**Product**
A small wheeled toy companion robot with a face, lit eyes, a head that turns and two arms. It is for children from five, who want a character that moves, talks and takes a pose. Parents want it to run on shop batteries and survive play.

**What it does**
- Drives and turns to commands from our existing infrared handset (940 nm, 38 kHz).
- Stores and replays up to 50 steps.
- Plays sounds, records short messages and notices obstacles ahead.
- Head and arms take poses and hold them.

**Targets**
- Volume: 200,000 a year.
- Factory cost: 9 US dollars at most, without handset and cells.
- Size with arms down: at most 150 mm wide, 140 mm deep and 250 mm high, for the shelf box.
- Mass with cells: at most 500 g.
- Speed: at least 0.25 m/s on fresh cells.
- Head turns at least 40° each way. Arms swing at least 100° forward from hanging, and elbows bend at least 90°.
- Each hand carries 20 g with the arm held level.
- Supply 6 V; drive rated at 3 W in all.

**Use and abuse**
- Smooth indoor floors and table tops, with hair and dust.
- Stays upright when it stops or reverses from full speed.
- A child may push or hold it while it drives.
- Takes a 15 N push on a hand or an ear with the joint at the end of its travel, and a 30 N knock on an ear.
- Still drives after a 700 mm fall from a table.

**Constraints**
- Standard dry cells that any shop sells, reached only with a tool.
- EN 71-1 and EN IEC 62115.
- No fasteners visible from the front.

**Open**
Materials, processes and suppliers are for engineering to propose.

# The design

**What the brief comes to in numbers**

A 15 N push on a hand, 80 mm from the shoulder, gives 15 × 0.08 = 1.2 N m there. At the elbow, 40 mm away, it is 0.6 N m. On an ear, about 43 mm from the neck's axis, it is 0.65 N m. I expect about 430 g with cells.

**Standing, driving and stopping**

1. **Two driven wheels and a tail ball.** A self-balancing base needs a motion sensor, fast control and drive power even at rest, which a 9 dollar toy can't afford. Four wheels would scrub in every turn. A free 12 mm steel ball, 66 mm behind the axle, gives a third support. A ball at 95 mm would carry more steadily, but would make the base about 146 mm deep, over the 140 allowed.

2. **Weight behind the axle.** The torso stands 16 mm behind the axle and the cells lie farther back. I estimate the centre of mass 16 mm behind the axle and 75 mm up. The ball then carries 430 × 16/66 = 104 g. Its retaining cap is zinc, because weight is useful there.

3. **Skids for braking.** The toy starts to pitch at 9.81 × 16/75 = 2.1 m/s². Rated wheel torque would brake it at 2 × 0.020/0.030/0.43 = 3.1 m/s², so it would pitch. The controller has to hold stops to 2 m/s² by a ramp, which isn't programmed yet, but with both loaded arms held out the toy pitches from 9.81 × 6/83 = 0.7 m/s². The chassis side walls therefore run down into two skids, 21 mm ahead of the axle and 1.3 mm above the floor. They touch at about 4°. A second ball in front would cost more pieces, and four supports rock on a hard floor. The price of the skids is that the toy climbs steps of only about 1 mm.

4. **60 mm wheels at 96:1.** A 130-size brushed motor turns at 9,000 rpm under load. Four spur stages, 9:30, 10:30, 10:30 and 10:32, give 94 rpm and 0.29 m/s. Three stages at 32:1 would give 0.88 m/s, too fast indoors, with a third of the wheel torque. The 20 mN m wheel rating asks 20/96 = 0.21 mN m of the motor before losses; it gives 0.7.

5. **A slip clutch at each wheel.** Stalled, the motor could put 3 × 96 = 288 mN m on the wheel before losses. A spring presses the output gear's ramped face teeth into a hub on the axle, and they ride over at about 60 mN m, an estimate to be tested. The last gear's teeth then see 60/8 = 7.5 N.

6. **Motors side by side, facing opposite ways.** End to end, two motors with shafts need 2 × (3.6 + 25 + 9.4) = 76 mm, and the walls behind the wheels leave 67. Side by side, both sit between two identical gear cases, one turned round. One case tool and one cover tool serve both sides.

7. **Axle.** It is 3 mm steel in two bronze bushes. At its 2.8 mm wheel seat, plain steel of 400 MPa may bend under a sideways blow at the tread of 400 × 2.16/30 = 29 N. The axle is therefore of 34Cr4, hardened and tempered to a yield strength of 900 MPa, which takes 900 × 2.16/30 = 65 N, at some cost. The outer bush sits in a nose that reaches into the wheel, to 3 mm from the wheel's middle, which keeps the overhang short.

**Cells low in the chassis**

8. **Four AAA cells in series.** They give 6 V and lie side by side behind the axle, partly under the drive. Four AA cells need 4 × 14.5 = 58 mm fore and aft; starting 12.5 mm behind the axle, as these do, they would end at 70.5 mm and run into the ball. The door has tabs and a captive M2 screw. Each plus contact is a button 0.4 mm behind moulded rails, where a cell's flat end can't reach it. A 0.9 A resettable fuse and a slide switch follow.

**Poses without motors**

9. **Joints posed by hand.** Neck, shoulders, elbows and wrists make seven joints. Even at a dollar each, seven servos would take most of the cost. Squeezed O-rings hold the poses instead.
   - Shoulder: 20 g at 81 mm asks 16 mN m, and the arm itself about 7. The dry ring should give about 115, or about 43 at the loose end of the tolerances. It must never be greased.
   - Shoulder stop: 1.2 N m on a lug at 11.1 mm is 108 N, or about 14 MPa over 7.7 mm². The retainer that carries the lug is glass-filled nylon.
   - Travel: neck 45° each way, shoulder 60° back to 120° forward, elbow 0 to 100°.

10. **Shells split front and back.** The torso halves trap neck and shoulder hubs, so these need no bearings of their own. All screws enter from the back, from below or from hidden faces.

**A face that sees infrared**

11. **Black visor.** Polycarbonate in a black that passes infrared hides emitter and receiver; a white face would need open holes. A milky lens fills the eyes. A black baffle gives emitter and receiver separate tubes right up to the visor, so that the receiver sees echoes and not stray light.

12. **Boards and leads.** The main board stands in the chest and a small one in the head. Six leads join them through the hollow neck, whose stops limit their twist. The chassis hangs on one seven-way plug. Speaker and microphone plugs have two and three ways, so none fits another's socket. The arms carry no wires.

**How each family is made at 200,000 a year**

- Shells, chassis, arms and wheels: injection-moulded ABS, drafted, with thin walls and cored bosses.
- Gear cases and covers: moulded nylon. Gears, clutch hubs and ball seat: moulded acetal.
- Visor, lens and dotted panel: moulded polycarbonate. Tyres: moulded TPE.
- Ball cap: die-cast zinc. Contacts: stamped brass, nickel plated.
- Axles: cold headed with their collar, knurled, then hardened and tempered. Springs: coiled.
- Bought: motors, bushes, pins, ball, O-rings, screws, switch, fuse, speaker, microphone and connectors.

**Assembly and service**

1. Close the two gear cases round the motors; load pins, gears and axles; screw on the covers.
2. Fit insert, contacts, fuse, switch, ball, seat and cap to the chassis. Screw in the drive, press on the wheels and test it as a module.
3. Build the face on the visor. Close the head round ear caps and neck collar.
4. Build the arms, cementing the halves.
5. Lay the torso front face down. Fit speaker, main board and head, plug in, lay in the arms, and screw on the back.
6. Screw the base shell to the waist, plug in the chassis and screw it on from below.
7. Fit cells and door.

For service, four screws free the chassis, and its leads let it lie beside the open base. Cemented arms are replaced whole.

**Check against the brief**

- Size: met; 131 mm over the hanging arms, 117 mm deep, 221 mm high, against 150, 140 and 250.
- Mass: about 430 g by estimate, against 500; to be weighed. It exceeds my first budget of 375 g.
- Speed: met by calculation, 0.29 m/s at the motor's rated speed against 0.25; it falls as the cells tire.
- Travel: met; 45°, 120° and 100°, against 40°, 100° and 90°.
- 20 g in each hand: to be tested. The shoulder should hold 43 mN m at worst when new against 16 + 7 = 23; the loss as the rubber sets has to be measured. A straight elbow rests on its stop. Bent, its load is up to 0.2 N × 42 mm = 8 mN m plus the forearm's own weight, and its ring's grip is still to be measured; if it slips, its seat must squeeze it harder.
- Supply and drive: met; 6 V, and 2 × 0.25 A × 6 V = 3 W at rated load.
- Staying upright: to be tested with the motors ramped and both hands loaded. On the skids it withstands 9.81 × (16 + 21 − 5)/75 = 4.2 m/s², above the 3.1 of rated braking. With both loaded arms held out the centre of mass moves to about 6 mm behind the axle and 83 mm up. The limit falls to 9.81 × (6 + 21 − 5)/83 = 2.6 m/s², below the 2.8 of rated braking at that mass, where only the shortness of the stop might save it. Braking at clutch torque is harsher still. The controller must therefore ramp the motors, in stops and reversals alike, at no more than 2 m/s², and its program is still to be written; a stop from full speed then takes 0.29²/(2 × 2) = 0.021 m.
- Pushed or held while driving: the clutch is meant for it; slip torque to be tested.
- Pushes and ear knock: to be tested.
- 700 mm fall: not met as drawn, and the weakest point. A sideways blow at the tread of 65 N may bend even the hardened axle. The fall brings 0.43 × 9.81 × 0.7 = 3.0 J, which 65 N would need 0.046 m to absorb, so a landing on a wheel's edge will bend it. Before release the base must catch each rim from behind before the axle or the wheel's ABS hub yields; the catch's place and gap have to be worked out and tried in the fall. The model lacks the rim catch.
- Handset, sounds, lit eyes, obstacle sensing, recording and 50 steps: room, leads and supply provided, but the boards' components aren't drawn yet; to be tested.
- Hair and dust: closed gear cases, but no seals; to be tested.
- Cells behind a tool: met; they are AAA, and a screw holds the door. EN 71-1 and EN IEC 62115: to be tested.
- No fasteners visible from the front: met; the outer screws face back, down or toward the body.
- Volume: served by moulded, stamped and headed pieces; mould cavities and assembly stations for 200,000 a year aren't worked out yet.
- Cost: not costed; pieces and assembly must be priced against the 9 dollars before release. Hand-posed joints, brushed motors, shared gear cases and the lack of encoders serve it.
- Known limits: steps are timed, so stored routes drift, and a rug's edge stops the toy. The drift stays open: the buyer has to say how much 50 steps may gather, and less than timing allows would need encoders.

design.py (build123d, millimetres) builds the pieces and their assembly, and ends with product, the parts list, where each made piece names the folder of its shop programs. Its other words: bodies: what moves as one, the first standing still; joins: how the copies of a body hold; joints: a tree, each at 0 in the pose drawn; stops: copies that meet at the end of a range; couples: gears, screws, belts and cables; rolls: how it runs on the floor; cables: drawn only; order: each copy with the way it comes from, and how far; show: about six seconds of the product at work; along: threaded on before the wire is fixed; yearly: how many are made in a year; spec: the ratings, loads, sizes and flows of such a product; drives: what moves each axis; tools: tool points with their payload. Part 1 of 3:

FILE: design.py
"""Two-wheeled toy companion robot: driven wheels, tail ball, lit eyes, and a head and arms that are posed by hand."""

import math
from bisect import bisect
from functools import cache
from itertools import accumulate

from build123d import *


# ---- Mouldings. Outlines are corners (u, v, radius), anticlockwise; a symmetric one lists its right half.
WALL = 1.8
THIN = 1.6  # inner walls, ribs and small shells
DRAFT = 1.0
RIB_DRAFT, BOSS_DRAFT = 0.6, 0.75
LEAD_IN = 0.3
PLAY = 0.2  # a side, where mouldings turn in each other
SEAM = 0.1
LIP, LIP_HEIGHT = 0.8, 1.4  # half-wall lip along the seams
BIG, SMALL = 2.6, 2.0  # thread-forming screws
SCREW_HEAD = {BIG: (4.9, 2.16), SMALL: (3.8, 1.66)}
PILOT = {BIG: 2.05, SMALL: 1.6}
PC_PILOT = 1.75  # wider in the visor, which would craze
BOSS = {BIG: 5.4, SMALL: 4.2}
WELL = {BIG: 5.4, SMALL: 4.3}
WELL_WALL = 1.2
PEG = 2.4  # moulded locating pegs
PEG_PLAY = 0.05  # a side, for solvent cement
PEG_LENGTH = 3.4
BODY_Y = 16.0  # the torso stands behind the axle, so that the tail ball bears

# ---- Head, about its centre
HEAD_Z = 189.4
HEAD_A = 44.0  # half width
HEAD_R = 31.5
HEAD_N = 2.15  # fullness from ear to ear
CROWN_N = 2.1  # over the crown
JAW_N = 2.8  # under the jaw
WINDOW = [(0, -14.3, 0), (14, -14.0, 40), (24.5, -11.2, 14), (32.4, -2.5, 0), (40.8, -2.5, 0), (40.8, 3.2, 0), (32.4, 3.6, 0),
          (26.2, 14.5, 9), (11.2, 15.4, 2.5), (6.3, 9.3, 2.5), (0, 9.3, 0)]  # the opening round the visor
BEVEL = 1.7
VISOR_IN = 1.9  # its face lies so far below the skin
VISOR_BACK = 3.5
VISOR_LAP = 2.2  # behind brow and chin
MOUTH = [(0, -18, 0), (8.8, -18, 0), (4.2, -12.2, 0.6), (0, -12.2, 0)]  # the infrared window
MOUTH_DEPTH = 0.6
MOUTH_BEVEL = 1.2
BAND_X, BAND_STEP = 33.2, 0.3  # a step parts the side bands from the visor
EYE_X, EYE_Z = 14.1, 2.7
EYE = [(0, -6.4, 0), (3.4, -6.4, 10.5), (7.9, -3.7, 3.6), (7.9, 3.7, 3.6), (3.4, 6.4, 10.5), (0, 6.4, 0)]
PUPIL = [(0, -3.3, 0), (2.2, -3.3, 6.5), (4.8, -2.2, 2.2), (4.8, 2.2, 2.2), (2.2, 3.3, 6.5), (0, 3.3, 0)]
EYE_RING = 1.5
EYE_BAR = 1.6
LENS_BACK = 4.8
LENS_PLATE = (23.5, 8.2)  # half width and half height
EAR_R, EAR_X = 7.4, (39.3, 45.8)
EAR_FLANGE_R = 8.8
EAR_FLANGE = 1.3
EAR_FLAT = 4.6
EAR_RIB_Z, EAR_RIB = 6.4, 7.0  # height and depth of the ribs that back each cap
BROW_SCREW = (14.0, 21.5)
CHIN_SCREW = (23.0, -19.0)
HEAD_JOINT_Y = -6.0
VISOR_PEG_X, VISOR_PEG_Y = 31.0, -10.0

# ---- Neck; heights from the floor
NECK_R = 15.8
NECK_Z = (144.6, 166.6)
NECK_FLANGE = 2.2
NECK_FLANGE_R = 20.2
NECK_FLANGE_FLAT = 18.0
NECK_KEY_X, NECK_KEY = 8.0, 1.4  # ribs in the head that bear on the flats
NECK_KEY_LUG = 5.0  # they stand so high over the flange, and bear a push on the crown
NECK_STAY_X = 17.4  # low ribs under the sides of the flange
NECK_RIB_Z = 148.5
NECK_RIB = 1.8
NECK_RIB_R = 14.8
NECK_RING = (27.0, 1.5)  # O-ring, bore and cord
RING_FLARE = 0.6  # the split seats of neck and shoulders widen so much at the seam, and close on their O-rings without pinching them
NECK_LUG_R, NECK_TURN = 19.4, 45

# ---- Torso. Rows are height, half width and half depth
TORSO_N = 2.8  # fullness of its sections
WAIST_Z, TORSO_TOP = 65.5, 155.3
SKIN = [(WAIST_Z, 25.0, 20.6), (70, 26.3, 21.3), (77, 28.2, 22.2), (86, 30.8, 23.2), (96, 33.1, 24.0), (107, 36.2, 25.6), (119, 37.4, 26.1), (130, 37.8, 25.9),
        (140, 37.4, 25.1), (145, 36.4, 24.2), (147.5, 34.0, 23.5), (149.3, 30.4, 22.7), (151.9, 28.0, 21.1), (153.9, 24.9, 19.6), (TORSO_TOP, 19.8, 17.8)]
ROOM = [(WAIST_Z - 1.5, 22.5, 18.4), (70, 24.2, 19.3), (77, 26.2, 20.2), (86, 28.8, 21.2), (96, 31.3, 22.2), (107, 34.5, 24.1), (119, 35.6, 24.6), (130, 35.6, 24.3),
        (140, 34.8, 23.4), (144, 34.2, 22.6), (146, 32.6, 22.0), (147.7, 28.9, 21.3), (150.5, 26.4, 19.7), (152.1, 23.8, 18.6), (TORSO_TOP - 1.9, 19.4, 17.4)]
ARMOUR = [(82.0, 31.4, 24.5), (86, 32.5, 25.0), (95, 34.6, 25.7), (107, 37.0, 26.4), (119, 38.2, 26.8), (130, 38.6, 26.6), (140, 38.2, 25.8), (145.5, 37.2, 24.9),
          (148.2, 34.7, 24.0), (149.9, 31.0, 23.2), (152.4, 28.6, 21.7)]
YOKE = [(0, 146.1, 0), (6.7, 146.1, 2), (8.5, 141.2, 0.6), (20, 141.6, 40), (31.0, 144.2, 1), (30.2, 160, 0), (0, 160, 0)]  # the armour's upper edge
BELLY = [(0, 78, 0), (26.2, 78, 0), (18.2, 93.3, 1.5), (9, 94.4, 60), (0, 94.4, 0)]  # and its lower edge
SLOTS = [(90.4, 8.4), (85.7, 15.3)]  # height and length
SLOT_HEIGHT = 1.4
TORSO_SCREWS, TORSO_JOINT_Y = [(22.0, 139.5), (18.5, 76.0)], -7.0
WAIST_SCREW, WAIST_PAD = (9.0, 16.0), 10.0

# ---- Arms. Each is drawn in the frame of its shoulder: X fore and aft, Y up, Z out along the shoulder's axis
SHOULDER_X = 37.3
SHOULDER_Z = 134.5
SPLAY = 4.0  # the shoulder's axis rises outward
SWING_RANGE = (-60, 120)  # forward, from hanging straight
BEND_RANGE = (0, 100)
LEFT_POSE = (9, 16)
RIGHT_POSE = (-4, 13)
CAP_GAP = 0.3
CAP_SEAM = 4.7
CAP_NECK = 0.91
CAP_R = 15.6
CAP_TOP = 14.6
CAP_CREASE = (12.0, 9.6)
CAP_BELLY = [(13.8, -0.5), (11.0, -11.2)]
CAP = [(CAP_SEAM + SEAM, 1), (8, 0.99), (12, 0.95), (15, 0.88), (18, 0.75), (19.8, 0.62), (21.1, 0.44), (21.7, 0.25), (21.9, 0.1)]  # Z and scale
HUB_R = 8.0
HUB_END = -7.0
HUB_RING = (14.0, 1.5)  # O-ring, bore and cord
HUB_RING_Z = -5.7
HUB_HEX = 8.6  # across flats
HUB_FLOOR = (4.4, 6.0)
RETAINER_R = 9.6
RETAINER_FLANGE = 3.0
RETAINER_LUG_R = 12.4
RETAINER_LUG = 5.0
ARM_Z = (4.7, 19.3)
ARM_SPLIT = 7.8  # the seam lies along its inner edge
ARM_HALF = 6.55
ARM_EDGE = 2.5
ELBOW_DROP = 39.5
BARREL_R, BARREL_Z = 7.7, (4.2, 20.2)
TRUNNION_R = 3.5
ELBOW_RING = (5.0, 1.5)  # O-ring, bore and cord
ELBOW_RING_Z = (13.0, 15.0)
ARM_PEG_Y, ARM_MIDDLE = -22.0, 12.2  # sleeves and peg bosses meet in the middle
ELBOW_FILLET = 4.0  # ties the stop of the straight arm to the outer cheek
CHEEK_R = 9.7
CHEEK_CORNER = 7.0
FOREARM_LENGTH = 30.5
WRIST_HALF = 8.3
FOREARM_CROWN = [(11, 22.5), (-12, 24.0), (-32, 21.2)]  # Y and Z of its outer face
FOREARM_SEAM = [(11, 3.9), (-8, 3.9), (-32, 6.6)]
COVER_CROWN = [(11, 1.3), (-11, 1.3), (-32, 4.4)]
FOREARM_EDGE, COVER_EDGE = 3.5, 1.8
WRIST_Z = 13.5
WRIST_WALL = 3.6
WRIST_R = 3.3
WRIST_RING = (5.0, 1.2)  # O-ring, bore and cord
WRIST_HEAD_R = 4.7
COVER_PEG_Y = -17.0
HOOD = [(-7.2, 0, 2.2), (-7.2, -8, 2.6), (4.8, -8, 3.8), (5.2, -14.6, 1.8), (9.2, -14.2, 1.8), (9.4, 0, 4.8)]  # back of the hand
HOOD_HALF, FINGER_HALF = 8.3, 6.6
GRIP_AT = (-0.4, -11.2)
GRIP_R = 4.6
FINGER_R = 8.8
GRIP_GAP = (212, 222)  # degrees; between fingers and thumb

# ---- Base, in the product's frame
WHEEL_R = 30.0
WHEEL_X = 41.0
WHEEL_WIDTH = 9.0
BASE_WALL = 2.1
BASE_SEAM_Z = 23.0
BASE_HALF = 44.3
DRUM = [(25.3, 40.2, 1), (26.7, 41.4, 0.8), (36, 39.8, 34), (47, 33.6, 0)]  # x and radius about the axle
APRON = [(0, 40.2, 30.7, 37.6, 22.0), (17, 40.2, 30.7, 37.6, 22.0), (22.8, 40.1, 26.3, 37.9, 21.9), (26.3, 40.6, 23.0, 39.6, 20.6),
         (34, 39.6, 25.4, 38.3, 23.1), (39.6, 37.7, 27.6, 36.5, 24.9), (43, 35.9, 29.8, 35.0, 28.0),
         (46, 34.3, 30.2, 33.5, 29.2)]  # x, then reach and height of crease and of lip
FENDER_LAND = 0.8  # the fenders' lips end in a blunt land
MOAT_R = 37.4
MOAT_HALF = 24.8
MOAT_BANK = 4.4
MOAT_FROM = 23.8  # degrees above the front
MOAT_CORNER = (11.0, 200.0)  # radii of its corners and of its bow
LEDGE_TILT = 22
LEDGE = [(0, 45.4, 0), (9, 45.4, 60), (22, 46.8, 8), (26.5, 63, 0), (26.5, 85, 0), (0, 85, 0)]  # the moat from inside
HUMP = [(9, 38, 0), (9, 69.8, 0), (-19.7, 69.1, 11), (-30.3, 59.7, 24), (-36.6, 38, 0)]  # y and z
HUMP_HALF = 17.6
HUMP_FOOT = 22.4
HUMP_FALL = 6.0  # from crown to foot
HUMP_CROWN = 0.8
PANEL_HALF = 8.4
PANEL_TOP_Y = -15.5
PANEL_LOW_Z = 50.5
PANEL_CORNER = 2.2
PANEL = 1.0
TAIL_FROM, TAIL_CORNER = 12.0, 15.0
TAIL = [(BASE_SEAM_Z - 3, 30.6, 75.6), (30, 31, 76), (42, 30.6, 73.3), (54, 29.8, 64.8), (63, 28.8, 53.5), (67, 27.8, 46),
        (68.5, 26.6, 41.5)]  # height, half width, end
PARTITION_X, PARTITION = 34.0, 1.0  # the wall behind each wheel
SOCKET_PLAY = 0.2
SOCKET_FLOOR = 2.0
WIRE_HOLE = (13.0, 9.0)
BASE_SCREWS = [(17.0, -29.5, 38.0), (22.0, 64.0, 34.0)]  # x, y and height of the joint
BASE_PILOT = 9.4
SPIGOT, SPIGOT_PLAY = 1.6, 0.07  # each boss of the shell stands so deep in a cup on the chassis
TAIL_LIP_Y = 44.0  # from here a lip runs round the tail's seam

# ---- Chassis, cells and tail ball
FLOOR_Z = 4.5
CHASSIS_WALL = 1.6
CHASSIS_DRAFT = 2.0
CHASSIS = [(0, -36.2, 0), (PARTITION_X + PARTITION / 2, -36.2, 2), (PARTITION_X + PARTITION / 2, 37.6, 2.5), (30.7, 42, 2.5), (30.7, 75.7, TAIL_CORNER), (0, 75.7, 0)]
RAMP = [(-37.2, BASE_SEAM_Z), (-9.0, FLOOR_Z)]  # the underside rises toward the apron
# The side walls run down into two skids in the fenders' shadow. They clear the floor by 1.3, and catch the robot at 4 degrees when it brakes or backs off
SKID = [(-34.0, 21.6, 0), (-23.5, 0.8, 4), (-3.0, FLOOR_Z + 0.5, 0), (-3.0, 21.6, 0)]  # y and z
SKID_X = (32.1, 33.7)
CELL_D = 10.3  # IEC R03 (AAA)
CELL_LENGTH = 44.3
CELL_PITCH = 11.0
CELL_Y = 34.5
CELL_Z = 11.5
BAY_HALF = 25.1
BAY_TOP = 17.0
DOOR = 1.5
DOOR_LEDGE = 1.0
DOOR_SCREW_Y = 8.0
DOOR_INSERT = (3.0, 4.0)  # hole and length of an M2 heat-set insert; its knurl of 3.5 melts into the hole and is left off
INSERT_BOSS = 7.0
INSERT_FLOOR = 1.0  # the screw draws the insert against this shoulder
DOOR_WASHER = (4.0, 0.3)  # grips the screw, so that it stays in the door
DOOR_TABS = (-12.0, 12.0)
DOOR_TAB = (6.0, 2.0)
CELL_RIB_X = 16.0
STRIP = 0.3
CONTACT_WIDTH = 9.0
CONTACT_Z = (6.3, 16.8)
BUTTON = (2.6, 0.8)  # embossed, top and height; it lies 0.4 behind the rails, where only a cell's plus pole reaches it
TAG = (2.5, 2.0)  # width, and length beyond its bend
CELL_SPRING_D = 5.5
CELL_SPRING_WIRE = 0.5
CELL_SPRING_COILS = 3
CELL_SPRING_FREE = 7.5  # 3.3 N on the shortest cell, 5.9 N on the longest
FUSE = (7.4, 3.1)  # disc of the MF-R090: diameter and thickness
FUSE_PITCH = 5.1
FUSE_LEAD = (0.5, 7.6)  # diameter, and length below the disc
COMB_Y = 34.0
COMB_TOP = 26.0
COMB_PITCH = 2.4
COMB_SLOT = (1.05, 3.4)  # width and depth; each grips one lead
LEADS = 6
BALL_D = 12.0
BALL_Y = 66.0
BALL_MOUTH_Z = 2.7
BALL_SEAT_Z = 4.6
BALL_SEAT_WALL = 1.1
BALL_CUP_Z = 11.5
BALL_CAP = (33.0, 14.0, 4.6)
BALL_CAP_SCREW_X = 12.0
BALL_CAP_SEAT = 2.6  # the bosses reach so far into it
SWITCH_AT = (-28.3, -26.2, 28.0)
SWITCH = (6.7, 12.7, 6.4)  # body of the SS12D10
SWITCH_KNOB = (3.9, 5.0)  # width and length
SWITCH_PINS = (4.7, 4.0)  # pitch and length
SWITCH_THROW = 2.2
SLIDER = (6.4, 5.4)  # its cup over the knob: width and height
SLIDER_FLOOR = 1.2
SLIDER_FIN = (2.7, 3.6, 10.0)  # width, depth and length; its tip shows under the fender

# ---- Drive module, in the frame of the axle: X fore and aft, Y up, Z out along the axle
MODULE = 0.5
SHIFT = 0.35
BACKLASH = 0.08
GEAR_PLAY = 0.08  # on the pins; the contact ratio is 1.43, and 1.19 with all plays taken up
OUTPUT_PLAY = 0.12  # on the axle, whose knurl it passes
KNURL_GRIP = 0.02  # acetal hubs are only so tight, as the knurls carry the torque
MOTOR_TEETH = 9  # four stages, 96:1
PINION_TEETH = 10
WHEEL_TEETH = 30
OUTPUT_TEETH = 32
STAGE_ANGLES = (130, 62, 0)  # from the axle to the third gear, on to the second, on to the first
MOTOR_X = 9.0
MOTOR_CAN = (15.1, 20.1, 25.0)  # the FA-130 frame: across flats, diameter and length
MOTOR_NOSE = (6.15, 1.7)  # diameter and length
MOTOR_TAIL = (10.0, 2.3)
MOTOR_SHAFT = (2.0, 9.4)
MOTOR_STUB = 3.6  # the shaft ends so far behind the can
MOTOR_SOCKET = 2.5
CASE = (17.8, -10.4, 26.6, 5.0)  # half length, bottom, top and corner
CASE_Z = (12.5, 31.2)
CASE_WALL = 1.4
COVER = 1.5
GEAR_Z = 15.3
GEAR_STEP = 3.0
GEAR_FACE = 2.0
GEAR_LENGTH = 6.5
PIN_D = 2.0
PIN_Z = (13.3, 15.2, 17.3)
PIN_LENGTH = 14.0
PIN_BOSS = 3.8
PIN_SOCKET = 2.02
CASE_EAR_X, CASE_JOINT_Z = 22.4, 5.0
COVER_INSET = 5.4
COVER_SCREWS = [(CASE[0] - COVER_INSET, CASE[1] + COVER_INSET), (COVER_INSET - CASE[0], CASE[2] - COVER_INSET)]
COVER_SINK = 1.8  # their heads lie below the cover's face
COVER_SPIGOT = 1.2
FOOT_AT = (21.6, 19.5)
FOOT_Y = -4.0
FOOT = 2.0
AXLE_D = 3.0
AXLE_Z = (12.8, 44.2)
COLLAR_D = 4.6
COLLAR_Z = (16.6, 18.0)
WHEEL_SEAT_D = 2.8  # stepped down, so that gear, hub and bush pass over its knurl
AXLE_KNURLS = [(28.0, 30.6), (38.9, 43.6)]  # straight, raised by 0.08 on the diameter
BUSH_D = 5.0  # ISO 2795 bush
BUSH_LENGTH = 3.0
BUSH_GRIP = 0.04
BUSH_PLAY = 0.04
COVER_NOSE = 38.0  # the outer bush reaches into the wheel, to 3 from its middle
OUTPUT_Z = (24.8, 27.4)
DOG = 0.8  # height of the clutch's face teeth
DOG_R = (3.6, 5.8)
DOGS = 6
CLUTCH_R = 6.5
CLUTCH_END = 31.0
SPRING_WIRE = 0.5
SPRING_D = 4.4
SPRING_COILS = 6
SPRING_FREE = 10.0  # 5.7 N as fitted and 7 N as the dogs ride over: the clutch slips at about 60 mN m
RIM_R = 27.5
RIM_RIDGE = 0.8
TYRE_GRIP = 1.2  # moulded so much under the rim, and stretched on
TREAD_RIBS = 120
TREAD_DEPTH = 0.35
WHEEL_WALL = 1.3
WHEEL_DISH = 1.2
WHEEL_HUB_R = 3.2
WHEEL_HUB_END = -2.6  # from the wheel's middle
WHEEL_SPOKES = 6

# ---- Boards, speaker and microphone
BOARD = 1.2
EYE_BOARD = [(0, -16.2, 0), (14, -16.2, 1), (26.5, -11.5, 1), (26.5, 12, 4), (0, 12, 0)]
EYE_BOARD_Y = -13.5
EYE_SCREW = (21.0, -8.6)
EMITTER_AT = (0.0, EYE_Z)  # between the eyes
EMITTER_TUBE = 5.0
RECEIVER_AT = (0.0, -11.6)
RECEIVER_ROOM = (9.2, -14.8, -7.3)  # half width, bottom and top
EYE_SOCKET_AT = (0.0, 9.4)
BAFFLE = 1.2
MAIN_BOARD = (23.5, 26.0)  # half width and half height
MAIN_BOARD_CORNER = 2.0
TONGUE = (10.0, -48.0)  # half width and end; it reaches through the waist into the base
MAIN_BOARD_Y = -6.5
MAIN_BOARD_Z = 109.0
MAIN_SCREWS = [(19.8, 22.2), (19.8, -6.0)]
TONGUE_SCREW = (0.0, -36.5)
SIDE_ENTRY = (6.25, 1.35)  # the body of the chassis's socket, before and behind its pins
MAIN_SOCKETS = {"chassis": (0.0, TONGUE[1] + SIDE_ENTRY[0]), "speaker": (-15.0, -21.0), "microphone": (11.0, 21.0), "head": (-3.0, 21.0)}
SOCKET_WAYS = {"chassis": 7, "speaker": 2, "microphone": 3, "head": 6, "eyes": 6}  # no plug fits another harness's socket
SOCKET_PITCH = 2.0  # JST PH
SOCKET_HOLE = 0.75
SOCKET_DEPTH = (-2.8, 1.7)
SOCKET_HEIGHT = 6.0
PLUG_HEIGHT = 8.0
SPEAKER_Z = 92.0
SPEAKER_Y = -17.0
SPEAKER_D = 28.0
SPEAKER_RIM = 2.2
SPEAKER_DEPTH = 5.0
SPEAKER_SCREW_X = 19.8
CLAMP_R = 5.5
MIKE_Z = 122.0
MIKE_Y = 22.6
MIKE_D = 6.0
MIKE_DEPTH = 2.7


# ---- Outlines and drafted features


def tan(degrees):
    return math.tan(math.radians(degrees))


def polar(r, degrees):
    return r * math.cos(math.radians(degrees)), r * math.sin(math.radians(degrees))


def level(z):
    return Plane.XY.offset(z)


def across(y):
    """The plane of x and z at y; its normal points to the front."""
    return Plane.XZ.offset(-y)


def beside(x):
    """The plane of y and z at x."""
    return Plane.YZ.offset(x)


def both(half):
    """A symmetric outline from its right half, which starts and ends on the centre line."""
    return half[1:-1] + [(-u, v, r) for u, v, r in half[-2:0:-1]]


def pairs(spots):
    return [(way * u, v) for u, v in spots for way in (1, -1)]


def rect(u0, u1, v0, v1, r=0.0):
    (u0, u1), (v0, v1) = sorted((u0, u1)), sorted((v0, v1))
    return [(u0, v0, r), (u1, v0, r), (u1, v1, r), (u0, v1, r)]


def shifted(corners, du, dv):
    return [(u + du, v + dv, r) for u, v, r in corners]


def outline(corners, grow=0.0):
    """Lines and arcs round the corners, moved outward by grow."""
    points, bends = [Vector(u, v) for u, v, _ in corners], []
    hand = math.copysign(1, sum(a.cross(b).Z for a, b in zip(points, points[1:] + points[:1])))
    for k, p in enumerate(points):
        a, b = (p - points[k - 1]).normalized(), (points[(k + 1) % len(points)] - p).normalized()
        turn = math.atan2(a.cross(b).Z, a.dot(b))
        q = p + Vector(a.Y + b.Y, -a.X - b.X) * (hand * grow / (1 + a.dot(b)))
        r = corners[k][2] and max(corners[k][2] + grow * math.copysign(1, turn * hand), 0.25)
        run = r * math.tan(abs(turn) / 2)
        bends.append((q - a * run, q + (b - a).normalized() * (r / math.cos(turn / 2) - r), q + b * run) if r else (q,))
    edges = []
    for bend, following in zip(bends, bends[1:] + bends[:1]):
        if len(bend) == 3:
            edges.append(Edge.make_three_point_arc(*bend))
        if (following[0] - bend[-1]).length > 1e-6:
            edges.append(Edge.make_line(bend[-1], following[0]))
    return edges


def profile(corners, grow=0.0):
    return Face(Wire(outline(corners, grow)))


def prism(plane, corners, length, draft=0.0, grow=0.0):
    """The outline drawn along the plane's normal; it spreads by the draft, or narrows by a negative one."""
    near = plane * Wire(outline(corners, grow))
    if not draft:
        return Solid.extrude(Face(near), plane.z_dir * length)
    return Solid.make_loft([near, plane.offset(length) * Wire(outline(corners, grow + abs(length) * tan(draft)))], ruled=True)


def brick(x0, x1, y0, y1, z0, z1):
    return prism(level(z0), rect(x0, x1, y0, y1), z1 - z0)


def turned(at, way, points):
    """A round feature from (radius, distance) points, about the line from at along way."""
    section = Face(Wire.make_polygon([(r, 0, h) for r, h in points]))
    return Plane(at, z_dir=way) * Solid.revolve(section, 360, Axis.Z)


def rod(at, way, length, d, draft=0.0):
    return turned(at, way, [(0, 0), (d / 2, 0), (d / 2 + length * tan(draft), length), (0, length)])


def socket_hole(at, way, depth, d):
    """A plain hole with a lead-in, from its mouth inward."""
    return turned(at, way, [(0, -0.05), (d / 2 + LEAD_IN + 0.05, -0.05), (d / 2, LEAD_IN), (d / 2, depth), (0, depth)])


def pilot(at, way, depth, screw, d=None):
    """The hole that a screw forms its thread in; it is drafted, and has its size one and a half diameters down."""
    r = lambda deep: (d or PILOT[screw]) / 2 + (1.5 * screw - deep) * tan(RIB_DRAFT)
    return turned(at, way, [(0, -0.05), (r(0) + LEAD_IN + 0.05, -0.05), (r(LEAD_IN), LEAD_IN), (r(depth), depth), (0, depth)])


def peg_socket(at, way, depth, play=PEG_PLAY):
    """Straight where the peg sits, and drafted beyond."""
    r = PEG / 2 + play
    return turned(at, way, [(0, -0.05), (r + LEAD_IN + 0.05, -0.05), (r, LEAD_IN), (r, PEG_LENGTH), (r - 0.15, PEG_LENGTH + 0.4), (r - 0.15 - depth * tan(DRAFT), depth),
                            (0, depth)])


def peg(at, way, d=PEG, length=PEG_LENGTH):
    return turned(at, way, [(0, -0.5), (d / 2, -0.5), (d / 2, length - LEAD_IN), (d / 2 - LEAD_IN, length), (0, length)])


def boss(at, way, length, screw):
    """A screw boss, from its free end toward its root."""
    return rod(at, way, length, BOSS[screw], BOSS_DRAFT)


def well(at, way, length, screw):
    """The tube that sinks a screw's head, from the face that bears on the boss outward."""
    return rod(at, way, length, WELL[screw] + 2 * WELL_WALL, RIB_DRAFT)


def well_bore(at, way, length, screw):
    r, clear = WELL[screw] / 2, screw / 2 + 0.15
    return turned(at, way, [(0, -0.1), (clear, -0.1), (clear, THIN), (r, THIN), (r + (length - THIN) * tan(RIB_DRAFT), length), (0, length)])


def trimmed(features, outside):
    """Ribs and bosses, ended inside the wall that they grow from."""
    return [solid for feature in features for solid in feature.cut(outside).solids()]


# ---- Sculpted bodies


def arch(half, rise, powers, lean=DRAFT):
    """Half a superellipse from (half, 0) over (0, rise) to (-half, 0), closed by its chord; it leans in from the chord by the draft."""
    fine, lean, count = [], min(tan(lean) * abs(rise), 0.5 * half), 16
    for k in range(401):
        c, s = math.cos(k * math.pi / 400), math.sin(k * math.pi / 400) * (0 < k < 400)
        size = (abs(c) ** powers[c < 0] + s ** powers[c < 0]) ** (-1 / powers[c < 0])
        fine.append(Vector((half - lean * s * size) * c * size, rise * s * size))
    run = [0, *accumulate((b - a).length for a, b in zip(fine, fine[1:]))]
    spots = [(bisect(run, s := run[-1] * k / count) - 1, s) for k in range(1, count)]
    points = [fine[0], *(fine[i] + (fine[i + 1] - fine[i]) * ((s - run[i]) / (run[i + 1] - run[i])) for i, s in spots), fine[-1]]
    ways = [Vector(-lean, way * rise).normalized() * (run[-1] / count) for way in (1, -1)]
    return Wire([Edge.make_spline(points, ways, parameters=list(range(count + 1)), scale=False), Edge.make_line(points[-1], points[0])])


def even(rows, count):
    """Rows at even steps, on curves that pass through the given ones and never overshoot them."""
    steps = [math.hypot(b[0] - a[0], max(abs(v - u) for u, v in zip(a[1:], b[1:]))) for a, b in zip(rows, rows[1:])]
    rates = [[(v - u) / h for u, v in zip(a, b)] for a, b, h in zip(rows, rows[1:], steps)]
    slopes = [rates[0], *([2 * p * q / (p + q) if p * q > 0 else 0 for p, q in zip(a, b)] for a, b in zip(rates, rates[1:])), rates[-1]]
    out = []
    for i in range(count):
        s, k = i * sum(steps) / (count - 1), 0
        while k < len(steps) - 1 and s > steps[k]:
            s, k = s - steps[k], k + 1
        t, h = s / steps[k], steps[k]
        out.append(tuple((1 + 2 * t) * (1 - t) ** 2 * a + t * (1 - t) ** 2 * h * p + t * t * (3 - 2 * t) * b + t * t * (t - 1) * h * q
                         for a, b, p, q in zip(rows[k], rows[k + 1], slopes[k], slopes[k + 1])))
    return out


def bevelled(outer, inner, front, back):
    """A cutter through a curved front wall. outer and inner: the bevel's edges in x and z, each with the y of the surface that it lies on."""
    def laid(edges, y_of):
        spots = [[e.position_at((1 - math.cos(k * math.pi / 6)) / 2) for k in range(7)] for e in edges]
        return Wire([Edge.make_spline([Vector(p.X, y_of(p.X, p.Y), p.Y) for p in row], parameters=[(1 - math.cos(k * math.pi / 6)) / 2 for k in range(7)])
                     for row in spots])

    return Solid.make_loft([laid(outer[0], lambda x, z: front), laid(*outer), laid(*inner), laid(inner[0], lambda x, z: back)], ruled=True)


# ---- The skin. side: -1 the front half, 1 the rear half; depth: how far below the skin

FRONT, REAR = -1, 1


@cache
def head_body(depth, side):
    sections = []
    for k in range(19):
        c, s = polar(1, 9 + 9 * k)
        size = (abs(c) ** HEAD_N + s ** HEAD_N) ** (-1 / HEAD_N)
        r = (HEAD_R - depth) * s * size
        sections.append(Plane(((HEAD_A - depth) * c * size, 0, 0), x_dir=(0, 0, 1), z_dir=(-1, 0, 0)) * arch(r, side * r, (CROWN_N, JAW_N), DRAFT / s))
    return Solid.make_loft(sections)


def face_y(x, z, depth):
    r = (HEAD_R - depth) * (1 - (abs(x) / (HEAD_A - depth)) ** HEAD_N) ** (1 / HEAD_N)
    n = CROWN_N if z > 0 else JAW_N
    return -r * (1 - (abs(z) / r) ** n) ** (1 / n)


@cache
def window():
    """The bevelled opening for the visor and its side bands, from ear to ear."""
    over = 0.8
    spread = BEVEL * over / WALL
    outer = [(u + (0.9 if u > HEAD_A - 5 else 0), v, r) for u, v, r in WINDOW]
    inner = [(u + (0.8 if u > HEAD_A - 5 else 0), v, r) for u, v, r in WINDOW]
    return bevelled((outline(both(outer), BEVEL + spread), lambda x, z: face_y(x, z, -over)),
                    (outline(both(inner), -spread), lambda x, z: face_y(x, z, WALL + over)), -HEAD_R - 5, 2)


def torso_loft(rows, side, count):
    return Solid.make_loft([level(z) * arch(a, side * b, (TORSO_N, TORSO_N), 1.5) for z, a, b in even(rows, count)])


@cache
def torso_body(share, side):
    """share: 0 the skin of belly and yoke, 1 the room inside."""
    rows = [[u + (v - u) * share for u, v in zip(skin, room)] for skin, room in zip(SKIN, ROOM)]
    return torso_loft(rows, side, 36) - prism(across(-side), rect(-30, 30, rows[-1][0], HEAD_Z), -side * 30, DRAFT)


def shoulder_frame(way):
    """way: 1 the robot's left, -1 its right; on the torso's centre line."""
    return Rot(0, 0, 90 - 90 * way) * Pos(SHOULDER_X, 0, SHOULDER_Z) * Rot(0, -SPLAY, 0) * Plane.YZ.location


@cache
def armour(side):
    """The raised plate over chest or back, between the yoke and the belly."""
    def belly_y(depth):
        _, a, b = SKIN[3]
        return lambda x, z: -(b - depth) * (1 - (abs(x) / (a - depth + 0.25 * (z - SKIN[3][0]) + 1)) ** TORSO_N) ** (1 / TORSO_N)

    with BuildPart() as plate:
        add(torso_loft(ARMOUR, FRONT, 28))
        add(prism(across(1), both(YOKE), 32, DRAFT), mode=Mode.SUBTRACT)
        add(bevelled((outline(both(BELLY), 2.2), belly_y(-2.8)), (outline(both(BELLY), -0.9), belly_y(1.0)), -35, -6), mode=Mode.SUBTRACT)
        add(prism(across(1), rect(-40, 40, 70, ARMOUR[0][0] + 0.2), 32, 2 * DRAFT), mode=Mode.SUBTRACT)
    return plate.part if side == FRONT else plate.part.mirror(Plane.XZ)


@cache
def torso_skin(side):
    with BuildPart() as skin:
        add(torso_body(0, side))
        add(armour(side))
        for way in (1, -1):  # flats for the shoulder caps
            add(shoulder_frame(way) * prism(beside(-side * way), rect(-30, 30, 0, 10), side * way * 30, RIB_DRAFT), mode=Mode.SUBTRACT)
    return skin.part


def cap_section(z, size):
    """The shoulder cap across its axis: a flatter roof, a crease, and a round belly."""
    belly = [CAP_CREASE, *CAP_BELLY, (0, -CAP_R)]
    points = [Vector(u * size, v * size, z) for u, v in belly + [(-u, v) for u, v in belly[-2::-1]]]
    return Wire([Edge.make_spline(points), Edge.make_three_point_arc(points[-1], (0, CAP_TOP * size, z), points[0])])


@cache
def cap_body(depth):
    rows = even([(z, size * CAP_R) for z, size in CAP], 14)
    sections = []
    for k, (z, r) in enumerate(rows):
        a, b = rows[max(k - 1, 0)], rows[min(k + 1, len(rows) - 1)]
        inward = Vector(b[1] - a[1], a[0] - b[0]).normalized() * depth
        sections.append(cap_section(z + inward.X - (k == 0 and depth > 0) * 0.3, (r + inward.Y) / CAP_R))
    return Solid.make_loft(sections)


def arm_half(way, depth=0.0, top=-8.0):
    """Half the upper arm's bar with half its barrel, from the split outward (way 1) or inward (-1)."""
    start = ARM_SPLIT + way * (SEAM / 2 if not depth else -1)
    with BuildPart() as bar:
        with BuildSketch(level(start)):
            add(profile(rect(-ARM_HALF, ARM_HALF, -ELBOW_DROP, top), -depth))
        extrude(amount=abs(ARM_Z[way > 0] - start) - depth, dir=(0, 0, way), taper=DRAFT)
        fillet(bar.faces().sort_by(Axis.Z)[-(way > 0)].edges().filter_by(Axis.Y), ARM_EDGE - depth)
    with BuildPart() as barrel:
        add(rod((0, -ELBOW_DROP, start), (0, 0, way), abs(BARREL_Z[way > 0] - start) - depth, 2 * (BARREL_R - depth), -DRAFT))
        if not depth:
            fillet(barrel.faces().sort_by(Axis.Z)[-(way > 0)].edges(), 0.8)
    return [bar.part, barrel.part]


FOREARM = [(CHEEK_R, CHEEK_R, CHEEK_CORNER), (-CHEEK_R, CHEEK_R, CHEEK_CORNER), (-CHEEK_R, -16, 90), (-WRIST_HALF, -FOREARM_LENGTH, 0),
           (WRIST_HALF, -FOREARM_LENGTH, 0), (CHEEK_R, -16, 90)]


def under(points, arc):
    """All below a line or an arc of Y and Z that runs across the forearm."""
    ends = [Vector(-15, y, z) for y, z in points]
    top = [Edge.make_three_point_arc(*ends)] if arc else [Edge.make_line(a, b) for a, b in zip(ends, ends[1:])]
    corners = [ends[-1], Vector(-15, ends[-1].Y, -20), Vector(-15, ends[0].Y, -20), ends[0]]
    return Solid.extrude(Face(Wire(top + [Edge.make_line(a, b) for a, b in zip(corners, corners[1:])])), (30, 0, 0))


def long_edges(part, way):
    """The edges where the forearm's or its cover's broad face meets front, elbow and back."""
    broad = max((f for f in part.faces() if f.normal_at().Z * way > 0.9), key=lambda f: f.area)
    return broad.edges().sort_by(Axis.Y)[1:]


@cache
def forearm_body(depth):
    with BuildPart() as body:
        add(prism(level(2), FOREARM, 25, -DRAFT, -depth))
        add(under([(y, z - depth) for y, z in FOREARM_CROWN], True), mode=Mode.INTERSECT)
        fillet(long_edges(body.part, 1), FOREARM_EDGE - depth)
    return body.part


def axle_turned(corners, grow, start, angle):
    """A profile of x and radius, revolved about the axle from that angle above the front."""
    section = Pos(0, 0, WHEEL_R) * Rot(180 - start, 0, 0) * profile(corners, grow)
    return Solid.revolve(section, angle, Axis((0, 0, WHEEL_R), (-1, 0, 0)))


def drum_profile(depth):
    edge = [(u, v - depth * 1.03, r and (r if r < 5 else r - depth)) for u, v, r in DRUM]
    return both([(0, 0, 0), (DRUM[-1][0], 0, 0), *edge[::-1], (0, edge[0][1], 0)])


def hump_body(depth):
    """Crowned from side to side, with flanks that fall into the moat."""
    flank = (HUMP_FOOT - HUMP_HALF) / (HUMP_FALL - HUMP_CROWN)
    stations = [(0, 0), (HUMP_HALF / 2, HUMP_CROWN / 4), (HUMP_HALF - 0.8, HUMP_CROWN), (HUMP_HALF + flank, HUMP_CROWN + 1.1), (HUMP_FOOT, HUMP_FALL)]
    rows = even([(-x, fall) for x, fall in stations[:0:-1]] + stations, 25)
    return Solid.make_loft([beside(x * (1 - 0.45 * depth / HUMP_HALF)) * Wire(outline(HUMP, -fall - depth)) for x, fall in rows])


def moat():
    """The dish round the hump: its bank rolls over from the drum to the floor."""
    drum, (corner, bow) = DRUM[0][1], MOAT_CORNER

    def radius(x, angle):
        u, v = abs(x) - MOAT_HALF + corner, math.radians(MOAT_FROM - angle) * drum + x * x / (2 * bow) + corner
        inset = corner - math.hypot(max(u, 0), max(v, 0)) - min(max(u, v), 0)
        return drum + 0.12 - (drum + 0.12 - MOAT_R) * (1 - math.cos(math.pi * min(max(inset / MOAT_BANK, 0), 1))) / 2

    stations = [MOAT_HALF * math.sin(math.radians(a)) ** 0.9 for a in (8, 16, 24, 31, 37, 43, 48, 53, 58, 64, 71, 78, 90)]
    stations = [-x for x in stations[::-1]] + [0] + stations
    sections = []
    for angle in accumulate([MOAT_FROM] + [1.2 * 1.09 ** k for k in range(22)]):
        spot = lambda x, r: Vector(x, -polar(r, angle)[0], WHEEL_R + polar(r, angle)[1])
        bed = [spot(x, radius(x, angle)) for x in stations]
        lid = [bed[-1], spot(MOAT_HALF, drum + 4), spot(-MOAT_HALF, drum + 4), bed[0]]
        sections.append(Wire([Edge.make_spline(bed, parameters=stations), *(Edge.make_line(a, b) for a, b in zip(lid, lid[1:]))]))
    return Solid.make_loft(sections)


def moat_back(depth):
    """What the dish takes from the room inside."""
    rise, half = 6, MOAT_HALF - MOAT_BANK + 0.9
    trough = both([(0, MOAT_R, 0), (half, MOAT_R, 2), (half + 1.25 * rise, MOAT_R + rise, 0), (0, MOAT_R + rise, 0)])
    ledge = Solid.extrude(across(-41) * profile(both(LEDGE), depth), (0, *polar(50, LEDGE_TILT)))
    return axle_turned(trough, depth, 5, 95) & ledge


def tail_body(depth):
    sections = []
    for k, (z, half, end) in enumerate(rows := even(TAIL, 20)):
        a, b = rows[max(k - 1, 0)], rows[min(k + 1, len(rows) - 1)]
        lean = math.atan2(a[2] - b[2], b[0] - a[0])
        half, end = half - depth, end - depth * math.cos(lean)
        if depth and z < WHEEL_R:  # the room goes on widening down to the rim
            half, end = (size - depth + (WHEEL_R - z) * tan(DRAFT) for size in TAIL[1][1:])
        corners = [(-half, TAIL_FROM - depth, 0), (half, TAIL_FROM - depth, 0), (half, end, TAIL_CORNER - depth), (-half, end, TAIL_CORNER - depth)]
        sections.append(level(z - depth * max(math.sin(lean), 0) * (1.1 if z > WAIST_Z else 1)) * Wire(outline(corners)))
    return Solid.make_loft(sections)


@cache
def base_body(depth):
    """Drum, fenders, hump and tail as one body; inside, the walls go straight down from the axle's level."""
    with BuildPart() as body:
        if depth:
            add(axle_turned(drum_profile(depth), 0, 0, 180))
            edge = [c for c in drum_profile(depth) if c[1]]
            add(prism(level(WHEEL_R), edge + [(u, -v, r) for u, v, r in edge[::-1]], -14, DRAFT))
        else:
            add(axle_turned(drum_profile(0), 0, -25, 230))
        add(moat_back(depth) if depth else moat(), mode=Mode.SUBTRACT)
        add(hump_body(depth))
        add(tail_body(depth))
    return body.part


def apron():
    """The cutter for the facets under the front of drum and fenders."""
    sections = []
    for x, reach, crease, lip_reach, lip in [(-x, *rest) for x, *rest in APRON[:0:-1]] + APRON[1:]:
        top = (-reach - (reach - lip_reach) * 0.5, crease + (crease - lip) * 0.5)
        points = [top, (-lip_reach, lip), (-lip_reach + 4, lip), (-lip_reach + 4, 10), (-50, 10), (-50, top[1])]
        sections.append(Wire.make_polygon([(x, y, z) for y, z in points]))
    return Solid.make_loft(sections, ruled=True)


@cache
def base_skin():
    with BuildPart() as skin:
        add(base_body(0))
        add(prism(level(10), rect(-BASE_HALF, BASE_HALF, -60, 80), 70, -RIB_DRAFT, 0.3), mode=Mode.INTERSECT)
        add(apron(), mode=Mode.SUBTRACT)
        rim = [(0, 5, 0), (50, 5, 0), (50, APRON[-1][4], 0), *((x, z, 0) for x, *_, z in APRON[:4:-1]), (35.5, BASE_SEAM_Z, 0), (0, BASE_SEAM_Z, 0)]
        add(prism(across(80), both(rim), 80 + 36), mode=Mode.SUBTRACT)
    return skin.part


def hand_half():
    """The back of the hand, and the fingers and thumb round the grip, from the parting outward."""
    with BuildPart() as hood:
        with BuildSketch():
            add(profile(HOOD))
        extrude(amount=HOOD_HALF, taper=DRAFT)
        fillet(hood.faces().sort_by(Axis.Z)[-1].edges(), 1.5)
    parts = [hood.part]
    for start, end in ((GRIP_GAP[1], 390), (120, GRIP_GAP[0])):
        with BuildPart() as finger:
            with BuildSketch(Plane(GRIP_AT, x_dir=(*polar(1, start), 0), z_dir=(*polar(1, start - 90), 0))):
                add(profile([(GRIP_R, 0, 0), (FINGER_R, 0, 0), (FINGER_R - 0.25, FINGER_HALF, 2.2), (GRIP_R + 0.12, FINGER_HALF, 1.2)]))
            revolve(axis=Axis((*GRIP_AT, 0), (0, 0, 1)), revolution_arc=end - start)
        parts.append(finger.part)
    return parts


# ---- Head

TO_FRONT, TO_REAR, UP, DOWN = (0, -1, 0), (0, 1, 0), (0, 0, 1), (0, 0, -1)
COLLAR_SEAT = (NECK_Z[1] - NECK_FLANGE - HEAD_Z, NECK_Z[1] - HEAD_Z)


@cache
def outside_head(depth, side):
    return prism(across(0), rect(-60, 60, -60, 60), -side * 60) - head_body(depth, side)


def head_openings():
    """For the ear caps and the neck."""
    return [rod((way * EAR_X[0], 0, 0), (way, 0, 0), 9, 2 * (EAR_R + SEAM)) for way in (1, -1)] + [rod((0, 0, COLLAR_SEAT[0] - SEAM), DOWN, 12, 2 * (NECK_R + SEAM))]


def head_lip(inner, outer):
    """The band of the seam between two depths below the skin."""
    rim = lambda depth: head_body(depth, REAR).faces().filter_by(GeomType.PLANE).sort_by(SortBy.AREA)[-1]
    band = Solid.extrude(rim(outer), (0, -LIP_HEIGHT - (inner > WALL) * PLAY, 0))
    return band - Solid.extrude(rim(inner).moved(Pos(0, 1, 0)), (0, -5, 0))


def collar_ribs(side):
    """Two slotted ribs that take the collar's flange and key it, and in the rear half two low ones that keep the head from rocking on it."""
    ribs = []
    for way in (1, -1):
        x = way * NECK_KEY_X
        rib = prism(across(side * (NECK_R - 0.6)), rect(x - NECK_KEY / 2, x + NECK_KEY / 2, -HEAD_R, COLLAR_SEAT[1] + NECK_KEY_LUG), -side * 15, RIB_DRAFT)
        ribs.append(rib - prism(across(0), rect(-10, 10, COLLAR_SEAT[0] - SEAM, COLLAR_SEAT[1] + SEAM), -side * (NECK_FLANGE_FLAT + SEAM)))
        if side == REAR:
            x = way * NECK_STAY_X
            ribs.append(prism(across(PLAY), rect(x - NECK_KEY / 2, x + NECK_KEY / 2, -HEAD_R, COLLAR_SEAT[0] - SEAM), -20, RIB_DRAFT))
    return ribs


@cache
def face_shells():
    """Brow and chin: the front half of the head, parted by the window."""
    with BuildPart() as shell:
        add(head_body(0, FRONT))
        add(head_body(WALL, FRONT), mode=Mode.SUBTRACT)
        add(head_lip(WALL + 0.6, WALL - LIP - 1.5 * SEAM), mode=Mode.SUBTRACT)  # rebate
        add(window(), mode=Mode.SUBTRACT)
        spots = [(x, HEAD_JOINT_Y, z) for x, z in pairs([BROW_SCREW, CHIN_SCREW])]
        add(trimmed([boss(at, TO_FRONT, 25, BIG) for at in spots] + collar_ribs(FRONT), outside_head(WALL / 2, FRONT)))
        add([pilot(at, TO_FRONT, at[1] - face_y(at[0], at[2], WALL + 1.3), BIG) for at in spots], mode=Mode.SUBTRACT)
        add(head_openings(), mode=Mode.SUBTRACT)
    return shell.solids().sort_by(Axis.Z)


def make_brow():
    return face_shells()[-1]


def make_chin():
    return face_shells()[0]


def head_wells(feature):
    return [feature((x, HEAD_JOINT_Y, z), TO_REAR, 36, BIG) for x, z in pairs([BROW_SCREW, CHIN_SCREW])]

def make_head_rear():
    with BuildPart() as shell:
        add(head_body(0, REAR))
        add(head_body(WALL, REAR), mode=Mode.SUBTRACT)
        add(head_lip(WALL - SEAM / 2, WALL - LIP - SEAM / 2).cut(brick(-60, 60, -5, 5, -EAR_FLANGE_R - 1, EAR_FLANGE_R + 1), brick(-NECK_R - 2, NECK_R + 2, -5, 5, -40, 0)))
        posts = [rod((x, VISOR_PEG_Y, 0), TO_REAR, 34, 3.6, RIB_DRAFT) for x in (VISOR_PEG_X, -VISOR_PEG_X)]
        ear_ribs = [prism(across(1 - EAR_FLAT), rect(way * (EAR_X[0] - EAR_RIB), way * (EAR_X[0] - PLAY), z - 0.5, z + 0.5), -28, RIB_DRAFT) for way in (1, -1)
                    for z in (EAR_RIB_Z, -EAR_RIB_Z)]
        add(trimmed(head_wells(well) + posts + ear_ribs + collar_ribs(REAR), outside_head(WALL / 2, REAR)))
        add([peg((x, VISOR_PEG_Y, 0), TO_FRONT) for x in (VISOR_PEG_X, -VISOR_PEG_X)])
        add(head_wells(well_bore) + head_openings(), mode=Mode.SUBTRACT)
    return shell.part


def eye_openings(grow):
    """Each eye's oval centre, and the upper and the lower arc round it."""
    with BuildSketch() as eyes:
        with Locations((EYE_X, EYE_Z), (-EYE_X, EYE_Z)):
            add(profile(both(EYE), grow))
            add(profile(both(PUPIL), EYE_RING - grow), mode=Mode.SUBTRACT)
            Rectangle(20, EYE_BAR - 2 * grow, mode=Mode.SUBTRACT)
            add(profile(both(PUPIL), grow))
    return [Solid.extrude(across(-18) * face, (0, -16, 0)) for face in eyes.faces()]


def visor_ears():
    return [rod((way * (EAR_X[0] - 4), 0, 0), (way, 0, 0), 12, 2 * (EAR_R + SEAM)) for way in (1, -1)]


def mouth():
    """The infrared window: a bevelled recess above the chin."""
    over = 0.3
    rim, floor = outline(both(MOUTH), MOUTH_BEVEL * over / MOUTH_DEPTH), outline(both(MOUTH), -MOUTH_BEVEL * (1 + over / MOUTH_DEPTH))
    cutter = bevelled((rim, lambda x, z: face_y(x, z, VISOR_IN - over)), (floor, lambda x, z: face_y(x, z, VISOR_IN + MOUTH_DEPTH + over)), -HEAD_R - 5, -15)
    return cutter - head_body(VISOR_IN + MOUTH_DEPTH, FRONT)


def make_visor():
    with BuildPart() as visor:
        add(head_body(VISOR_IN, FRONT))
        add(head_body(VISOR_BACK, FRONT), mode=Mode.SUBTRACT)
        lap = [(u + (4 if u > HEAD_A - 5 else 0), v, r or 1.5 * bool(u)) for u, v, r in WINDOW]
        add(prism(across(-EAR_FLAT - PLAY), both(lap), 30, -DRAFT, VISOR_LAP + 0.3), mode=Mode.INTERSECT)
        add(visor_ears() + eye_openings(0), mode=Mode.SUBTRACT)
        add(mouth(), mode=Mode.SUBTRACT)
        bands = [prism(across(0), rect(way * BAND_X, way * 2 * HEAD_A, -HEAD_R, HEAD_R), HEAD_R, DRAFT) for way in (1, -1)]
        add([band - head_body(VISOR_IN + BAND_STEP, FRONT) for band in bands], mode=Mode.SUBTRACT)
        screws, pegs = [(x, EYE_BOARD_Y, z) for x, z in pairs([EYE_SCREW])], [(x, VISOR_PEG_Y, 0) for x in (VISOR_PEG_X, -VISOR_PEG_X)]
        add(trimmed([boss(at, TO_FRONT, 16, SMALL) for at in screws + pegs], outside_head(VISOR_BACK - 0.6, FRONT)))
        add([pilot(at, TO_FRONT, 8.4, SMALL, PC_PILOT) for at in screws] + [peg_socket(at, TO_FRONT, 8, SEAM) for at in pegs], mode=Mode.SUBTRACT)
    return visor.part


def make_eye_lens():
    """A milky plate behind the visor, whose pads fill the eyes; the emitter's tube passes through it."""
    half, high = LENS_PLATE
    with BuildPart() as lens:
        add(prism(across(-18), rect(-half, half, EYE_Z - high, EYE_Z + high, 5), 16) & head_body(VISOR_BACK + SEAM, FRONT))
        add([pad & head_body(VISOR_IN, FRONT) for pad in eye_openings(-SEAM)])
        add([head_body(LENS_BACK, FRONT), infrared_rooms(BAFFLE + 2 * SEAM, 0)[0]], mode=Mode.SUBTRACT)
    return lens.part


def eye_rooms(grow, draft):
    return [prism(across(EYE_BOARD_Y), shifted(both(EYE), x, EYE_Z), 16, draft, grow + 0.2) for x in (EYE_X, -EYE_X)]


def infrared_rooms(grow, draft):
    """A tube round the emitter and a chamber round the receiver."""
    half, low, high = RECEIVER_ROOM
    return [rod((EMITTER_AT[0], EYE_BOARD_Y, EMITTER_AT[1]), TO_FRONT, 16, EMITTER_TUBE + 2 * grow, draft),
            prism(across(EYE_BOARD_Y), rect(-half, half, low, high, 1.5), 16, draft, grow)]


def make_light_baffle():
    """The eyes' chambers end at the lens. The infrared ones run from the board right up to the visor, so that the receiver sees only echoes."""
    with BuildPart() as baffle:
        add(eye_rooms(BAFFLE + 0.1, -RIB_DRAFT))
        add(prism(across(EYE_BOARD_Y), rect(-EYE_X, EYE_X, EYE_Z - 0.7, EYE_Z + 0.7), 16, -RIB_DRAFT))  # ties the emitter's tube to them
        with BuildSketch(across(EYE_BOARD_Y)):  # web, with eyes over the visor's bosses
            add(profile(rect(-EYE_X, EYE_X, RECEIVER_ROOM[2] - 1, EYE_Z + 3)))
            for x, z in pairs([EYE_SCREW]):
                add(profile(rect(math.copysign(RECEIVER_ROOM[0], x), x + math.copysign(3.6, x), z - 3.6, z + 8, 3)))
        extrude(amount=BAFFLE)
        add(head_body(LENS_BACK + SEAM, FRONT), mode=Mode.INTERSECT)
        add([room & head_body(VISOR_BACK, FRONT) for room in infrared_rooms(BAFFLE + 0.1, -RIB_DRAFT)])
        add(eye_rooms(0, RIB_DRAFT) + infrared_rooms(0, RIB_DRAFT), mode=Mode.SUBTRACT)
        add([rod((x, EYE_BOARD_Y, z), TO_FRONT, 3, BOSS[SMALL] + 0.3) for x, z in pairs([EYE_SCREW])], mode=Mode.SUBTRACT)
    return baffle.part


def make_ear_cap():
    """Along Z from its flange; the flat lies toward the visor's band."""
    high = EAR_X[1] - EAR_X[0]
    with BuildPart() as cap:
        with BuildSketch(Plane.XZ):
            add(profile([(EAR_R - THIN, 0, 0), (EAR_FLANGE_R, 0, 0), (EAR_FLANGE_R, EAR_FLANGE, 0), (EAR_R, EAR_FLANGE, 0), (EAR_R - 0.1, high - 0.3, 1.2), (4.9, high, 0),
                         (4.6, high - 0.4, 0), (0, high - 0.2, 0), (0, high - 1.7, 0), (EAR_R - THIN - 0.1, high - 1.9, 0.5)]))
        revolve(axis=Axis.Z)
        with BuildSketch():
            add(profile(rect(-EAR_FLAT - SEAM, -12, -12, 12)))
            Circle(EAR_R, mode=Mode.SUBTRACT)
        extrude(amount=EAR_FLANGE, mode=Mode.SUBTRACT)
    return cap.part


NECK_BORE = [(12.2, NECK_Z[0]), (12.3, NECK_RIB_Z + 2), (NECK_R - WALL, NECK_RIB_Z + 4.5), (NECK_R - WALL + 0.2, NECK_Z[1])]


def make_neck_collar():
    """Keyed in the head by the flats of its flange; the groove takes the O-ring and the torso's rib, and the lug in front meets the stops."""
    low, top, groove, root = *NECK_Z, NECK_RIB / 2 + 0.15, NECK_RING[0] / 2
    with BuildPart() as collar:
        with BuildSketch(Plane.XZ):
            add(profile([(r, z, 0) for r, z in NECK_BORE[::-1]] + [(NECK_R - LEAD_IN, low + 0.2, 0), (NECK_R, low + 0.5, 0), (NECK_R, NECK_RIB_Z - groove - 0.1, 0),
                (root, NECK_RIB_Z - groove, 0),
                        (root, NECK_RIB_Z + groove, 0), (NECK_R, NECK_RIB_Z + groove + 0.1, 0), (NECK_R, top - NECK_FLANGE, 0),
                        (NECK_FLANGE_R, top - NECK_FLANGE + 0.15, 0), (NECK_FLANGE_R, top - 0.2, 0)]))
        revolve(axis=Axis.Z)
        for way in (1, -1):
            add(prism(level(top - 3), [(-12, way * (NECK_FLANGE_FLAT - 0.2), 0), (0, way * NECK_FLANGE_FLAT, 0), (12, way * (NECK_FLANGE_FLAT - 0.2), 0),
                                       (0, way * 30, 0)], 4), mode=Mode.SUBTRACT)
        with BuildSketch(Plane(origin=(0, 0, 0), x_dir=(*polar(1, -180 + NECK_TURN), 0), z_dir=(*polar(1, 90 + NECK_TURN), 0))):
            add(profile([(NECK_R - 1, low + 0.55, 0), (NECK_LUG_R, low + 0.7, 0), (NECK_LUG_R, low + 2.5, 0), (NECK_R - 1, low + 2.65, 0)]))
        revolve(axis=Axis.Z, revolution_arc=180 - 2 * NECK_TURN)
    return collar.part


# ---- Torso

HUB_RIB = (HUB_END + PLAY, HUB_END + PLAY + 2.4)
BOARD_SCREWS = [*pairs(MAIN_SCREWS), TONGUE_SCREW]


@cache
def outside_torso(side):
    return prism(across(0), rect(-60, 60, 40, 180), -side * 60) - torso_body(0.55, side)


def torso_openings():
    """For the shoulder hubs and the neck."""
    hubs = [shoulder_frame(way) * rod((0, 0, HUB_END), UP, 12, 2 * (HUB_R + PLAY)) for way in (1, -1)]
    return hubs + [rod((0, 0, NECK_RIB_Z + 2), UP, 10, 2 * (NECK_R + PLAY)), rod((0, 0, NECK_RIB_Z - 2), UP, 4, 2 * NECK_RIB_R)]


def ring_lead_ins():
    """They run from the seam into the seats of the three O-rings, nearly on a tangent."""
    def flare(r):
        u, v = polar(r - SEAM / 2, math.degrees(math.acos(r / (r + RING_FLARE))))
        return both([(0, -v, 0), (u, -v, 0), (r + RING_FLARE, 0, 0), (u, v, 0), (0, v, 0)])

    shoulder = prism(level(HUB_END), [(v, u, r) for u, v, r in flare(HUB_R + PLAY)], HUB_RIB[1] - HUB_END + 0.6)
    return [shoulder_frame(way) * shoulder for way in (1, -1)] + [prism(level(NECK_RIB_Z - NECK_RIB), flare(NECK_RIB_R), 2 * NECK_RIB)]


def torso_lip(inner, outer, height):
    """Along each flank, between two distances outward from the room."""
    rows = [(z, a) for z, a, _ in even(ROOM, 36) if WAIST_Z + 4 < z < SHOULDER_Z - HUB_R - 3]
    longer = (inner < 0) * PLAY
    rows = [(rows[0][0] - longer, rows[0][1]), *rows[1:-1], (rows[-1][0] + longer, rows[-1][1])]
    lips = []
    for way in (1, -1):
        edges = [Edge.make_spline([Vector(way * (a + out), 0, z) for z, a in rows]) for out in (inner, outer)]
        ends = [Edge.make_line(edges[0] @ t, edges[1] @ t) for t in (0, 1)]
        lips.append(Solid.extrude(Face(Wire(edges + ends)), (0, -height, 0)))
    return lips


def waist_holes(side):
    return [pilot((x, side * y, WAIST_Z), UP, WAIST_PAD - 1.2, BIG) for x, y in pairs([WAIST_SCREW])]


def torso_seats(side):
    """Ribs that bear the neck and the shoulders, and pads for the waist's screws."""
    half = NECK_RIB / 2 - 0.1
    seats = [prism(across(side * SEAM), rect(-NECK_LUG_R - 1, NECK_LUG_R + 1, NECK_RIB_Z - half, NECK_RIB_Z + half), -side * 28, RIB_DRAFT)]
    for way in (1, -1):
        seats.append(shoulder_frame(way) * prism(beside(side * way * SEAM), rect(-RETAINER_LUG_R - 1.2, HUB_R + 7, HUB_RIB[0] + 0.1, HUB_RIB[1]), side * way * 26,
                                                 RIB_DRAFT))
    for x, y in pairs([WAIST_SCREW]):
        r = BOSS[BIG] / 2
        pad = prism(level(WAIST_Z), [(x - r, side * (y - r), r - 0.2), (x + r, side * (y - r), r - 0.2), (x + r + 0.3, side * 30, 0), (x - r - 0.3, side * 30, 0)],
                    WAIST_PAD + 1)
        seats.append(pad & prism(across(side * 10), rect(-30, 30, WAIST_Z - 1, WAIST_Z + WAIST_PAD), -side * 25, DRAFT))
    return seats


def belly_slots():
    """Sound slots, each in a shallow scoop."""
    cutters = []
    for z, length in SLOTS:
        slot = lambda y, long, high: across(y) * Wire(outline(rect(-long / 2, long / 2, z - high / 2, z + high / 2, high / 2 - 0.05)))
        skin = -SKIN[3][2] - (z - SKIN[3][0]) * 0.09
        cutters.append(Solid.make_loft([slot(skin - 0.4, length + 8, SLOT_HEIGHT + 2.4), slot(skin + 0.8, length, SLOT_HEIGHT), slot(skin + 3.5, length, SLOT_HEIGHT)],
                                       ruled=True))
    return cutters
